We build control enclosures for places where explosive gas may be present. We need a flameproof cable gland that leads one round cable through the enclosure wall and connects the steel conduit that protects it; we use 20,000 a year.

1. It fits our tapped holes: M20 x 1.5-6H, in walls 10 to 14 mm thick, chamfered on the outer face to 22 mm at most. At least five full threads must engage.
2. Its outer end takes conduit couplings with a G1/2 internal thread (ISO 228), up to 15 mm deep.
3. It seals on round sheaths of 6.5 to 13.9 mm. One stock item covers that range, with nothing packed separately.
4. It holds the cable against 20 N for each millimetre of diameter, and holds 30 bar from inside the enclosure for 10 seconds.
5. It must be fit for certification to IEC 60079-1, gas group II.
6. It works outdoors at IP66, from -40 to +70 °C.
7. It carries an earth fault of 3 kA for one second from conduit to enclosure.
8. It survives a 7 J impact.
9. Fitters seal it with ordinary open-ended spanners and no more than 7 N m.
10. As supplied it is at most 80 mm long, 34 mm across and 110 g.
11. The maker is a precision turning shop that also mills, stamps and presses rubber. Its lathe cannot cut a groove in a flat face, and it keeps turned walls at 0.8 mm or more.

**Design reasoning**

**What the brief loads**

The cable pull runs from 130 N on 6.5 mm cable to about 280 N on 13.9 mm. At 30 bar, the gas pushes on a 16.6 mm seal pocket with 3 MPa x 216 mm² = 650 N. The tightening thrust has to exceed that. The metal also carries the fault current, so it needs an unbroken path past the rubber.

**Design decisions**

1. **Two metal pieces carry wall, seal and conduit.** A body screws into the wall and holds the rubber. A compression nut screws into the body and carries the conduit thread on its outer end. A separate conduit adaptor would add another hexagon and threaded joint to the length, and another contact to the earth path.

2. **Brass for the earth path.** The least section is the root of the nut's drive thread, about 16 mm across over a 14 mm bore: 47 mm². At 3 kA that is 64 A/mm², which warms brass by about 85 K in one second. Stainless steel has some eleven times the resistivity and would rise by over 700 K. I choose free-cutting brass C360, nickel plated, because nickel conducts.

3. **An M18 x 1.5 drive thread, set by torque and bore.** The bore is 14 mm, to pass the thickest cable. An M16 thread's root is about 14.2 mm, which leaves practically no wall. M20 gives a thicker wall but a wider pocket: 238 mm² round the thinnest cable against 183 mm². The same rubber pressure then needs 30% more thrust and about 8.8 N m, over the limit. With M18 and a friction of 0.18, 1,800 N needs 1,800 x (8.5 x 0.24 + 7.6 x 0.18) = 6.1 N m. The price is a 1 mm wall at the thread root. The nut therefore has no relief grooves; a groove below the root would thin that wall further.

4. **Three seal sets, because one ring cannot close on the range.** A 10 mm ring with a 14 mm bore holds about 586 mm³ of rubber. To fill the space round a 6.5 mm cable it must shorten by 6.8 mm, and the body's thread allows about 6 mm. The 3.75 mm gap round the cable would also let it escape. Two sets leave too little: if the insert serves cable up to 10 mm, the ring alone uses 5.7 mm there just to fill the space. The sets are:
   - 6.5 to 10 mm: sealing ring with an insert of 10 mm bore, between two slip washers, at 6 N m.
   - 10 to 12.5 mm: middle ring of 12.5 mm bore, between two middle washers, at 5 N m.
   - 12.5 mm upward: sealing ring alone, under a pressure ring, at 4 N m. It closes on cable up to 13.9 mm.

   Each set is 12 mm long, so the nut always starts from the same place.

5. **Rubber that stays elastic in the cold.** The two rings and the insert are EPDM of 60 Shore A, which suits outdoor use at -40 °C. A waist groove 0.25 mm deep round each ring makes it close on the cable at its middle first.

6. **Washers close the ends of the rubber.** The seat opens at 14.4 mm, so an insert of 10 mm bore would squeeze straight through it. Washers with a 10.2 mm bore stop that. They are 1 mm stainless spring steel 301. I estimate 600 MPa in them at 1,800 N, about half the yield of hard strip and far beyond brass. The nut turns on the washer and does not twist the rubber.

7. **One bore for pocket and thread core.** The pocket is 16.6 mm throughout, so the 16.5 mm rings and 16.2 mm washers slide in and out through the thread. The barrel is 20.5 mm across, leaving 1.25 mm over the thread. On 13.9 mm cable the rubber reaches 1,200 N / 65 mm² = 18.5 MPa, and the hoop stress is 18.5 x 9 / 1.25 = 133 MPa. Drawn brass typically yields near 300 MPa.

8. **Spare sets travel inside the nut.** The conduit end is bored to 16.3 mm for 20 mm. It holds the pressure ring, middle washers and middle ring, 14 mm in all. The middle ring is 0.2 mm tight and keeps the rest in. The wall at the conduit thread's root is still about 1.1 mm.

9. **A flame path with a short relief.** The entry thread is 15 mm long, with 8.1 full threads. The relief behind it, with its flank, takes only 1.8 mm. In a 10 mm wall that leaves 8.2 mm, or 5.5 threads; a 3 mm relief would leave 4.7.

10. **Metal seats on the wall, with an O-ring inside the joint.** A fibre washer would insulate the collar. A bought 21.5 x 1.5 mm O-ring sits in a face groove from 22.2 to 26.2 mm, outside the hole's chamfer. The groove is 1.1 mm deep and squeezes the cord by about 25%. The collar is 27.8 mm across, which leaves a 0.8 mm lip and comes out of 28 mm hexagon bar.

**Making**

- Body: turned from 28 mm hexagon bar, barrel end first, so that seat, pocket and drive thread share one chucking. The O-ring groove is milled, since the lathe cannot cut it. Then nickel plated.
- Compression nut: turned from 22 mm hexagon bar, conduit end first, then plated.
- Sealing ring, middle ring, insert: compression moulded, with no flash line on the sealing faces. The shallow waist strips from the tool.
- Slip and middle washers: pierced and blanked from the same strip.
- Pressure ring: turned and parted off. Its 1 mm rim is too narrow to blank at 2 mm thick.
- O-ring: bought.

**Assembly**

1. Push the insert into the sealing ring.
2. Into the nut's conduit end put the pressure ring, two middle washers and the middle ring.
3. Drop a slip washer into the body, then the ring with its insert, then the second washer.
4. Start the nut until its nose touches the washer. About 4 mm of thread is engaged.
5. Stretch the O-ring into its groove.

On site, the fitter screws the body into the wall, takes off the nut, pushes the middle washers and middle ring out from its nose end, tips out the pressure ring, fits the set for the cable, tightens to that set's torque and connects the conduit while holding the nut.

**Check against the brief**

1. Entry thread: met, 5.5 full threads in the thinnest wall.
2. Conduit: met, a 19.5 mm thread for a 15 mm coupling.
3. One stock item: met, with the spare pieces inside the nut. Sealing on 6.5 to 13.9 mm: to be tested at both ends of each set.
4. Cable pull: to be tested. I estimate at least 230 N on 6.5 mm cable, against 130 N. Pressure of 30 bar: to be tested; the lowest thrust, 1,200 N, exceeds the 650 N gas load.
5. IEC 60079-1: missed as it stands. The standard asks for 20 mm of seal length with interchangeable rings, and these are 10 mm. Rings of 20 mm would take the gland to 79 mm before any longer stroke or deeper store for the spare ring. Before release the sealing ring, middle ring and insert must grow to 20 mm, with the stroke worked out anew. The spare pieces then take 24 mm, 4 mm more than the nut's store, which makes 83 mm; will you allow that, more if the stroke needs it, and slightly over 110 g?
6. IP66 and temperature: to be tested, including creep of the rubber.
7. Earth fault: met on section, about 85 K rise; thread contacts to be tested.
8. Impact of 7 J: to be tested. The nut's thin threaded spigot could bend.
9. Spanners: met, with 28 and 22 mm flats. Torque: set at 6 N m at most; that the gland seals at it is to be tested.
10. Size and mass: met as drawn, 69 mm long, 30 mm across, 95 g. Missed with the 20 mm seals: 83 mm before any longer stroke, and with some 13 g more brass and 3 g more rubber about 111 g.
11. Shop limits: met. Away from chamfered edges the thinnest turned wall is about 1 mm, and the lip outside the milled groove is 0.8 mm.

**Weak spots**

- The nut's thread root yields at about 166 mm³ x 300 MPa = 50 N m of bending, so the conduit must be clipped close by and not hang on the gland.
- With a cable in place, no metal stop ends the stroke. Overtightening is unproven, and the sealing ring alone may squeeze out along 12.5 mm cable above 4 N m. That would open the flameproof seal, so before release a metal stop must end the nut's stroke before the ring escapes, and the sets must differ in length, since the middle ring needs more stroke. Tightening trials up to 7 N m with the 20 mm seals must place the stop, with every set still sealing across its range of cable. The model has none of these changes yet: it still has the 10 mm seals, three sets of equal length and the present store in the nut, and it lacks the metal stop.
- On the thickest cable of the first two sets, about 2.4 mm of rubber stays against the drive thread and its run-out. The other 7.3 mm seals on smooth bore.

design.py (build123d, millimetres) builds the pieces and their assembly, and ends with product, the parts list, where each made piece names the folder of its shop programs. Its other words: bodies: what moves as one, the first standing still; joins: how the copies of a body hold; joints: a tree, each at 0 in the pose drawn; followers: pushed along until they touch; springs: their two ends; order: each copy with the way it comes from, and how far; show: about six seconds of the product at work; stands: false if it is held, hung or bolted down; mounted: what a wall, door or bench holds; comes_out: pulls right out; part_of: the larger machine; yearly: how many are made in a year; spec: the ratings, loads, sizes and flows of such a product; tools: tool points with their payload.

FILE: design.py
"""Flameproof cable gland M20 with a G1/2 conduit thread, for cable of 6.5 to 13.9 mm."""
from build123d import *


# Threads and the cable's way
ENTRY_D, ENTRY_PITCH, ENTRY_L = 20, 1.5, 15  # M20 x 1.5, IEC 60423, into the enclosure
CONDUIT_D, CONDUIT_PITCH, CONDUIT_L = 20.955, 1.814, 19.5  # G1/2, ISO 228, into the conduit's coupling
DRIVE_D, DRIVE_PITCH = 18, 1.5  # M18 x 1.5, ISO 261, nut into body
ENTRY_NECK_D, NECK_L, NECK_FLANK = 18, 1.2, 0.6  # a short relief leaves the flame path eight full threads
LEAD_IN, EDGE, ROOT_R = 1, 0.3, 0.4
CABLE_BORE, BORE_CHAMFER, BORE_EDGE = 14, 0.8, 0.2

# Body: z = 0 is the face that seats on the enclosure
COLLAR_D, COLLAR_T, COLLAR_EDGE = 27.8, 3, 0.2
BODY_AF, BODY_CORNER_D, BODY_HEX_T = 28, 30, 4.5
HEX_CHAMFER = (BODY_CORNER_D - COLLAR_D) / 2
BARREL_D, BARREL_L, BARREL_FILLET = 20.5, 13.5, 1
POCKET_D = 16.6  # the drive thread's core runs on as the seal pocket, so rings and washers slide out
TAPPED_L, SEAT_Z = 10.5, 1.5
ORING_BORE, ORING_CORD = 21.5, 1.5  # seals on the wall, round a tapped or plain hole chamfered to 22 at most
GROOVE_D, GROOVE_W, GROOVE_DEPTH = 22.2, 2, 1.1  # the cord is squeezed 25% and fills 78%
BARREL_Z = COLLAR_T + BODY_HEX_T
BODY_TOP = BARREL_Z + BARREL_L
POCKET_TOP = BODY_TOP - TAPPED_L

# Seals, EPDM of 60 Shore A. Metal backs both ends of the rubber, and the three sets are equally long.
#   Cable 6.5 to 10: sealing ring and insert between the slip washers; 6 N m, about 3 turns on the thinnest
#   Cable 10 to 12.5: middle ring between the middle washers; 5 N m, about 3.5 turns
#   Cable 12.5 to 13.9: sealing ring alone between seat and pressure ring; 4 N m, about 3 turns
SEAL_D, SEAL_L = 16.5, 10
INSERT_BORE, MIDDLE_BORE = 10, 12.5
WAIST_R, WAIST_DEPTH = 1.2, 0.25
WASHER_D, WASHER_T = 16.2, 1
WASHER_PLAY = 0.2  # a washer's bore is this much over its rubber's
PRESSURE_L = 2 * WASHER_T
SEAL_Z = SEAT_Z + WASHER_T
WASHER_Z = SEAL_Z + SEAL_L

# Compression nut: z = 0 is the hexagon's face toward the body
NUT_AF, NUT_CORNER_D, NUT_HEX_T = 22, 23.8, 3.5
REAR_BORE, MOUTH_CHAMFER, CONDUIT_CHAMFER = 16.3, 0.8, 0.8
REAR_BORE_L = 20
FUNNEL_L = (REAR_BORE - CABLE_BORE) / 2
NOSE_D, NOSE_L = 16, 2.5  # the plain nose follows the washer into the pocket
NUT_GAP = 10  # before tightening: the nose just touches the washer and the rubber is relaxed
NUT_Z = BODY_TOP + NUT_GAP
NUT_TOP = NUT_HEX_T + CONDUIT_L
DRIVE_L = NUT_Z - WASHER_Z - WASHER_T
TURNS = 4  # the whole stroke, with half a turn in reserve
INSERT_TURNS = 3  # ring and insert on 6.5 mm cable
TRAVEL = TURNS * DRIVE_PITCH
# The pieces for cable over 10 mm come packed in the nut's rear bore, and the fitter pushes them out
PACKED_Z = NUT_Z + NUT_TOP - REAR_BORE_L
MIDDLE_Z = PACKED_Z + PRESSURE_L

AXIS_Z = BODY_AF / 2
BODY_TURN, NUT_TURN = 30, 35


def half_section(*points):
    """The half section of a round piece, from (diameter, z) points."""
    return Polygon(*[(d / 2, z) for d, z in points], align=None)


def corner(sketch, d, z):
    """The corner of a half section at this diameter and height."""
    return sketch.vertices().sort_by_distance((d / 2, z, 0))[0]


def make_body():
    with BuildPart() as body:
        # Entry thread with its relief, collar, hexagon and barrel
        with BuildSketch(Plane.XZ) as outside:
            half_section((0, -ENTRY_L), (ENTRY_D, -ENTRY_L),
                         (ENTRY_D, -NECK_L - NECK_FLANK), (ENTRY_NECK_D, -NECK_L),
                         (ENTRY_NECK_D, 0), (COLLAR_D, 0),
                         (COLLAR_D, COLLAR_T), (BODY_CORNER_D, COLLAR_T + HEX_CHAMFER),
                         (BODY_CORNER_D, BARREL_Z), (BARREL_D, BARREL_Z),
                         (BARREL_D, BODY_TOP), (0, BODY_TOP))
            chamfer(corner(outside, ENTRY_D, -ENTRY_L), LEAD_IN)
            chamfer(corner(outside, COLLAR_D, 0), COLLAR_EDGE)
            chamfer(corner(outside, BODY_CORNER_D, BARREL_Z), HEX_CHAMFER)
            chamfer(corner(outside, BARREL_D, BODY_TOP), EDGE)
            fillet(corner(outside, BARREL_D, BARREL_Z), BARREL_FILLET)
        revolve(axis=Axis.Z)
        # Spanner flats
        with BuildSketch():
            RegularPolygon(BODY_AF / 2, 6, major_radius=False)
        extrude(amount=BODY_TOP, both=True, mode=Mode.INTERSECT)
        # O-ring groove in the collar's face
        with BuildSketch():
            Circle(GROOVE_D / 2 + GROOVE_W)
            Circle(GROOVE_D / 2, mode=Mode.SUBTRACT)
        extrude(amount=GROOVE_DEPTH, mode=Mode.SUBTRACT)
        # Cable bore, flat seat, seal pocket and drive thread
        with BuildSketch(Plane.XZ) as inside:
            half_section((0, -ENTRY_L), (CABLE_BORE + 2 * BORE_CHAMFER, -ENTRY_L),
                         (CABLE_BORE, BORE_CHAMFER - ENTRY_L), (CABLE_BORE, SEAT_Z),
                         (POCKET_D, SEAT_Z), (POCKET_D, POCKET_TOP - (DRIVE_D - POCKET_D) / 2),
                         (DRIVE_D, POCKET_TOP), (DRIVE_D, BODY_TOP - EDGE),
                         (DRIVE_D + 2 * EDGE, BODY_TOP), (0, BODY_TOP))
            chamfer(corner(inside, CABLE_BORE, SEAT_Z), BORE_EDGE)
        revolve(axis=Axis.Z, mode=Mode.SUBTRACT)
    return body.part


def make_compression_nut():
    step_z = NUT_TOP - REAR_BORE_L
    with BuildPart() as nut:
        # Nose, drive thread, hexagon and conduit thread; both threads run out, with no relief to weaken the wall
        with BuildSketch(Plane.XZ) as outside:
            half_section((0, -DRIVE_L), (NOSE_D, -DRIVE_L),
                         (NOSE_D, NOSE_L - DRIVE_L), (DRIVE_D, NOSE_L + LEAD_IN - DRIVE_L),
                         (DRIVE_D, 0), (NUT_CORNER_D, 0),
                         (NUT_CORNER_D, NUT_HEX_T), (CONDUIT_D, NUT_HEX_T),
                         (CONDUIT_D, NUT_TOP), (0, NUT_TOP))
            chamfer(corner(outside, CONDUIT_D, NUT_TOP), CONDUIT_CHAMFER)
            fillet([corner(outside, DRIVE_D, 0), corner(outside, CONDUIT_D, NUT_HEX_T)], ROOT_R)
        revolve(axis=Axis.Z)
        # Spanner flats
        with BuildSketch():
            RegularPolygon(NUT_AF / 2, 6, major_radius=False)
        extrude(amount=NUT_TOP, both=True, mode=Mode.INTERSECT)
        # Behind the wide mouth a funnel leads into the cable bore
        with BuildSketch(Plane.XZ):
            half_section((0, -DRIVE_L), (CABLE_BORE + 2 * BORE_EDGE, -DRIVE_L), (CABLE_BORE, BORE_EDGE - DRIVE_L),
                         (CABLE_BORE, step_z - FUNNEL_L), (REAR_BORE, step_z),
                         (REAR_BORE, NUT_TOP - MOUTH_CHAMFER), (REAR_BORE + 2 * MOUTH_CHAMFER, NUT_TOP),
                         (0, NUT_TOP))
        revolve(axis=Axis.Z, mode=Mode.SUBTRACT)
    return nut.part


def waisted_ring(bore):
    """A rubber sleeve whose waist makes it close on the cable at its middle first."""
    with BuildPart() as ring:
        with BuildSketch(Plane.XZ):
            half_section((bore, 0), (SEAL_D, 0), (SEAL_D, SEAL_L), (bore, SEAL_L))
            with Locations((SEAL_D / 2 - WAIST_DEPTH + WAIST_R, SEAL_L / 2)):
                Circle(WAIST_R, mode=Mode.SUBTRACT)
        revolve(axis=Axis.Z)
    return ring.part


def flat_washer(rubber_bore, thickness):
    """A closed washer that covers the end of the rubber with this bore."""
    with BuildPart() as washer:
        with BuildSketch():
            Circle(WASHER_D / 2)
            Circle((rubber_bore + WASHER_PLAY) / 2, mode=Mode.SUBTRACT)
        extrude(amount=thickness)
    return washer.part


def make_sealing_ring():
    return waisted_ring(CABLE_BORE)


def make_middle_ring():
    return waisted_ring(MIDDLE_BORE)


def make_seal_insert():
    with BuildPart() as insert:
        with BuildSketch(Plane.XZ) as section:
            half_section((INSERT_BORE, 0), (CABLE_BORE, 0), (CABLE_BORE, SEAL_L), (INSERT_BORE, SEAL_L))
            chamfer([corner(section, INSERT_BORE, z) for z in (0, SEAL_L)], EDGE)
        revolve(axis=Axis.Z)
    return insert.part


def make_slip_washer():
    return flat_washer(INSERT_BORE, WASHER_T)


def make_middle_washer():
    return flat_washer(MIDDLE_BORE, WASHER_T)


def make_pressure_ring():
    return flat_washer(CABLE_BORE, PRESSURE_L)


def make_o_ring():
    # Drawn at its free size; the groove stretches it by 3%, which keeps it in
    with BuildPart() as ring:
        Torus((ORING_BORE + ORING_CORD) / 2, ORING_CORD / 2)
    return ring.part


def on_axis(z):
    """The point of the gland's axis that is z outside the enclosure's wall."""
    return [-z, 0, AXIS_Z]


if __name__ == "__main__":
    assembly = Compound(children=[
        Location(on_axis(0), (0, -90, BODY_TURN)) * make_body(),  # Body-1
        Location(on_axis(SEAL_Z), (0, -90, 0)) * make_sealing_ring(),  # Sealing ring-1
        Location(on_axis(SEAL_Z), (0, -90, 0)) * make_seal_insert(),  # Seal insert-1
        *[Location(on_axis(z), (0, -90, 0)) * make_slip_washer() for z in (WASHER_Z, SEAT_Z)],  # Slip washer
        Location(on_axis(NUT_Z), (0, -90, NUT_TURN)) * make_compression_nut(),  # Compression nut-1
        Location(on_axis(PACKED_Z), (0, -90, 0)) * make_pressure_ring(),  # Pressure ring-1
        Location(on_axis(MIDDLE_Z), (0, -90, 0)) * make_middle_washer(),  # Middle washer-1
        Location(on_axis(MIDDLE_Z + WASHER_T), (0, -90, 0)) * make_middle_washer(),  # Middle washer-2
        Location(on_axis(MIDDLE_Z + 2 * WASHER_T), (0, -90, 0)) * make_middle_ring(),  # Middle ring-1
        Location(on_axis(GROOVE_DEPTH - ORING_CORD / 2), (0, -90, 0)) * make_o_ring(),  # O-ring-1
    ])

product = {
    "name": "Flameproof cable gland M20 with G1/2 conduit thread",
    "yearly": 20000,
    "pieces": {
        "Body": {"folder": "body", "material": "brass C360", "finish": "nickel", "threads": [
            {"male": True, "d": ENTRY_D, "pitch": ENTRY_PITCH, "from": [0, 0, -ENTRY_L],
             "to": [0, 0, -NECK_L - NECK_FLANK]},
            {"male": False, "d": DRIVE_D, "pitch": DRIVE_PITCH, "from": [0, 0, BODY_TOP], "to": [0, 0, POCKET_TOP]}]},
        "Compression nut": {"folder": "compression_nut", "material": "brass C360", "finish": "nickel", "threads": [
            {"male": True, "d": DRIVE_D, "pitch": DRIVE_PITCH, "from": [0, 0, NOSE_L - DRIVE_L],
             "to": [0, 0, -DRIVE_PITCH]},
            {"male": True, "d": CONDUIT_D, "pitch": CONDUIT_PITCH, "from": [0, 0, NUT_TOP], "to": [0, 0, NUT_HEX_T]}]},
        "Sealing ring": {"folder": "sealing_ring", "material": "rubber EPDM", "finish": "black rubber"},
        "Seal insert": {"folder": "seal_insert", "material": "rubber EPDM", "finish": "black rubber"},
        "Middle ring": {"folder": "middle_ring", "material": "rubber EPDM", "finish": "black rubber"},
        "Slip washer": {"folder": "slip_washer", "material": "stainless spring steel 301",
                        "finish": "stainless steel"},
        "Middle washer": {"folder": "middle_washer", "material": "stainless spring steel 301",
                          "finish": "stainless steel"},
        "Pressure ring": {"folder": "pressure_ring", "material": "brass C360", "finish": "nickel"},
        "O-ring": {"bought": f"ORING {ORING_BORE}x{ORING_CORD}", "material": "rubber EPDM", "finish": "black rubber"},
    },
    "bodies": {"body": ["Body-1"],
               "nut": ["Compression nut-1", "Pressure ring-1", "Middle washer-1", "Middle washer-2", "Middle ring-1"],
               "washer": ["Slip washer-1"]},
    "joins": [["O-ring-1", "Body-1", "press"], ["Middle ring-1", "Compression nut-1", "press"]],
    # No metal stop ends the stroke: the rubber goes solid on the cable, sooner on a thicker one
    "joints": [
        {"name": "tighten", "type": "screw", "on": "body", "moves": "nut", "at": on_axis(BODY_TOP), "axis": [1, 0, 0],
         "pitch": DRIVE_PITCH, "range": [-360 * (TAPPED_L / DRIVE_PITCH + 1), 360 * TURNS], "comes_out": True},
        {"name": "squeeze", "type": "slide", "on": "body", "moves": "washer", "at": on_axis(WASHER_Z),
         "axis": [1, 0, 0], "range": [0, TRAVEL]},
    ],
    "followers": [{"joint": "squeeze", "between": ["Slip washer-1", "Compression nut-1"], "toward": -1}],
    # The seals are solid rubber: squeezed, they bulge onto the cable and push the washer back
    "springs": [{"copy": seal, "from": ["body", on_axis(SEAL_Z)], "to": ["washer", on_axis(WASHER_Z)]}
                for seal in ("Sealing ring-1", "Seal insert-1")],
    "order": [
        {"group": "seal", "steps": [{"put": ["Sealing ring-1"]},
                                    {"put": ["Seal insert-1"], "from": [-1, 0, 0], "travel": 15}]},
        {"group": "packed nut", "steps": [{"put": ["Compression nut-1"]},
                                          {"put": ["Pressure ring-1"], "from": [-1, 0, 0], "travel": 23},
                                          {"put": ["Middle washer-1"], "from": [-1, 0, 0], "travel": 26},
                                          {"put": ["Middle washer-2"], "from": [-1, 0, 0], "travel": 29},
                                          {"put": ["Middle ring-1"], "from": [-1, 0, 0], "travel": 32}]},
        {"put": ["Body-1"]},
        {"put": ["Slip washer-2"], "from": [-1, 0, 0], "travel": 23},
        {"put": ["@seal"], "from": [-1, 0, 0], "travel": 26},
        {"put": ["Slip washer-1"], "from": [-1, 0, 0], "travel": 44},
        {"put": ["@packed nut"], "from": [-1, 0, 0], "travel": 48},
        {"put": ["O-ring-1"], "from": [1, 0, 0], "travel": 20},
    ],
    "show": [{"move": {"tighten": 360 * INSERT_TURNS}, "seconds": 3.5}, {"move": {"tighten": 0}, "seconds": 2.5}],
    "stands": False,
    "mounted": ["Body-1"],
    "part_of": "flameproof enclosure",
    "spec": {
        "size": [ENTRY_L + NUT_Z + NUT_TOP, BODY_CORNER_D, BODY_AF],
        "grams": 95,  # with the threads cut
        "ip": 66,
        "ka": 3,  # earth fault from conduit to enclosure; nothing in the gland is live
        "swap": {"pull": [-1, 0, 0], "grip": "Compression nut-1", "release": "tighten", "live": False, "tools": True},
        "mates": [["Body-1", "gland M20"], ["Compression nut-1", "G1/2"]],
        "work": [{"drive": "tighten", "by": "arm", "out": "squeeze", "travel": TRAVEL, "newtons": 1800}],
        # The cable's pull, 20 N for each mm of its diameter, reaches the nut through seals and washer
        "loads": [{"joint": "tighten", "newton_metres": 10}, {"in": "Body-1", "bar": 30},
                  {"on": "Compression nut-1", "newtons": 280, "way": [-1, 0, 0]},
                  {"on": "Seal insert-1", "newtons": 20 * INSERT_BORE, "way": [-1, 0, 0]}],
    },
}
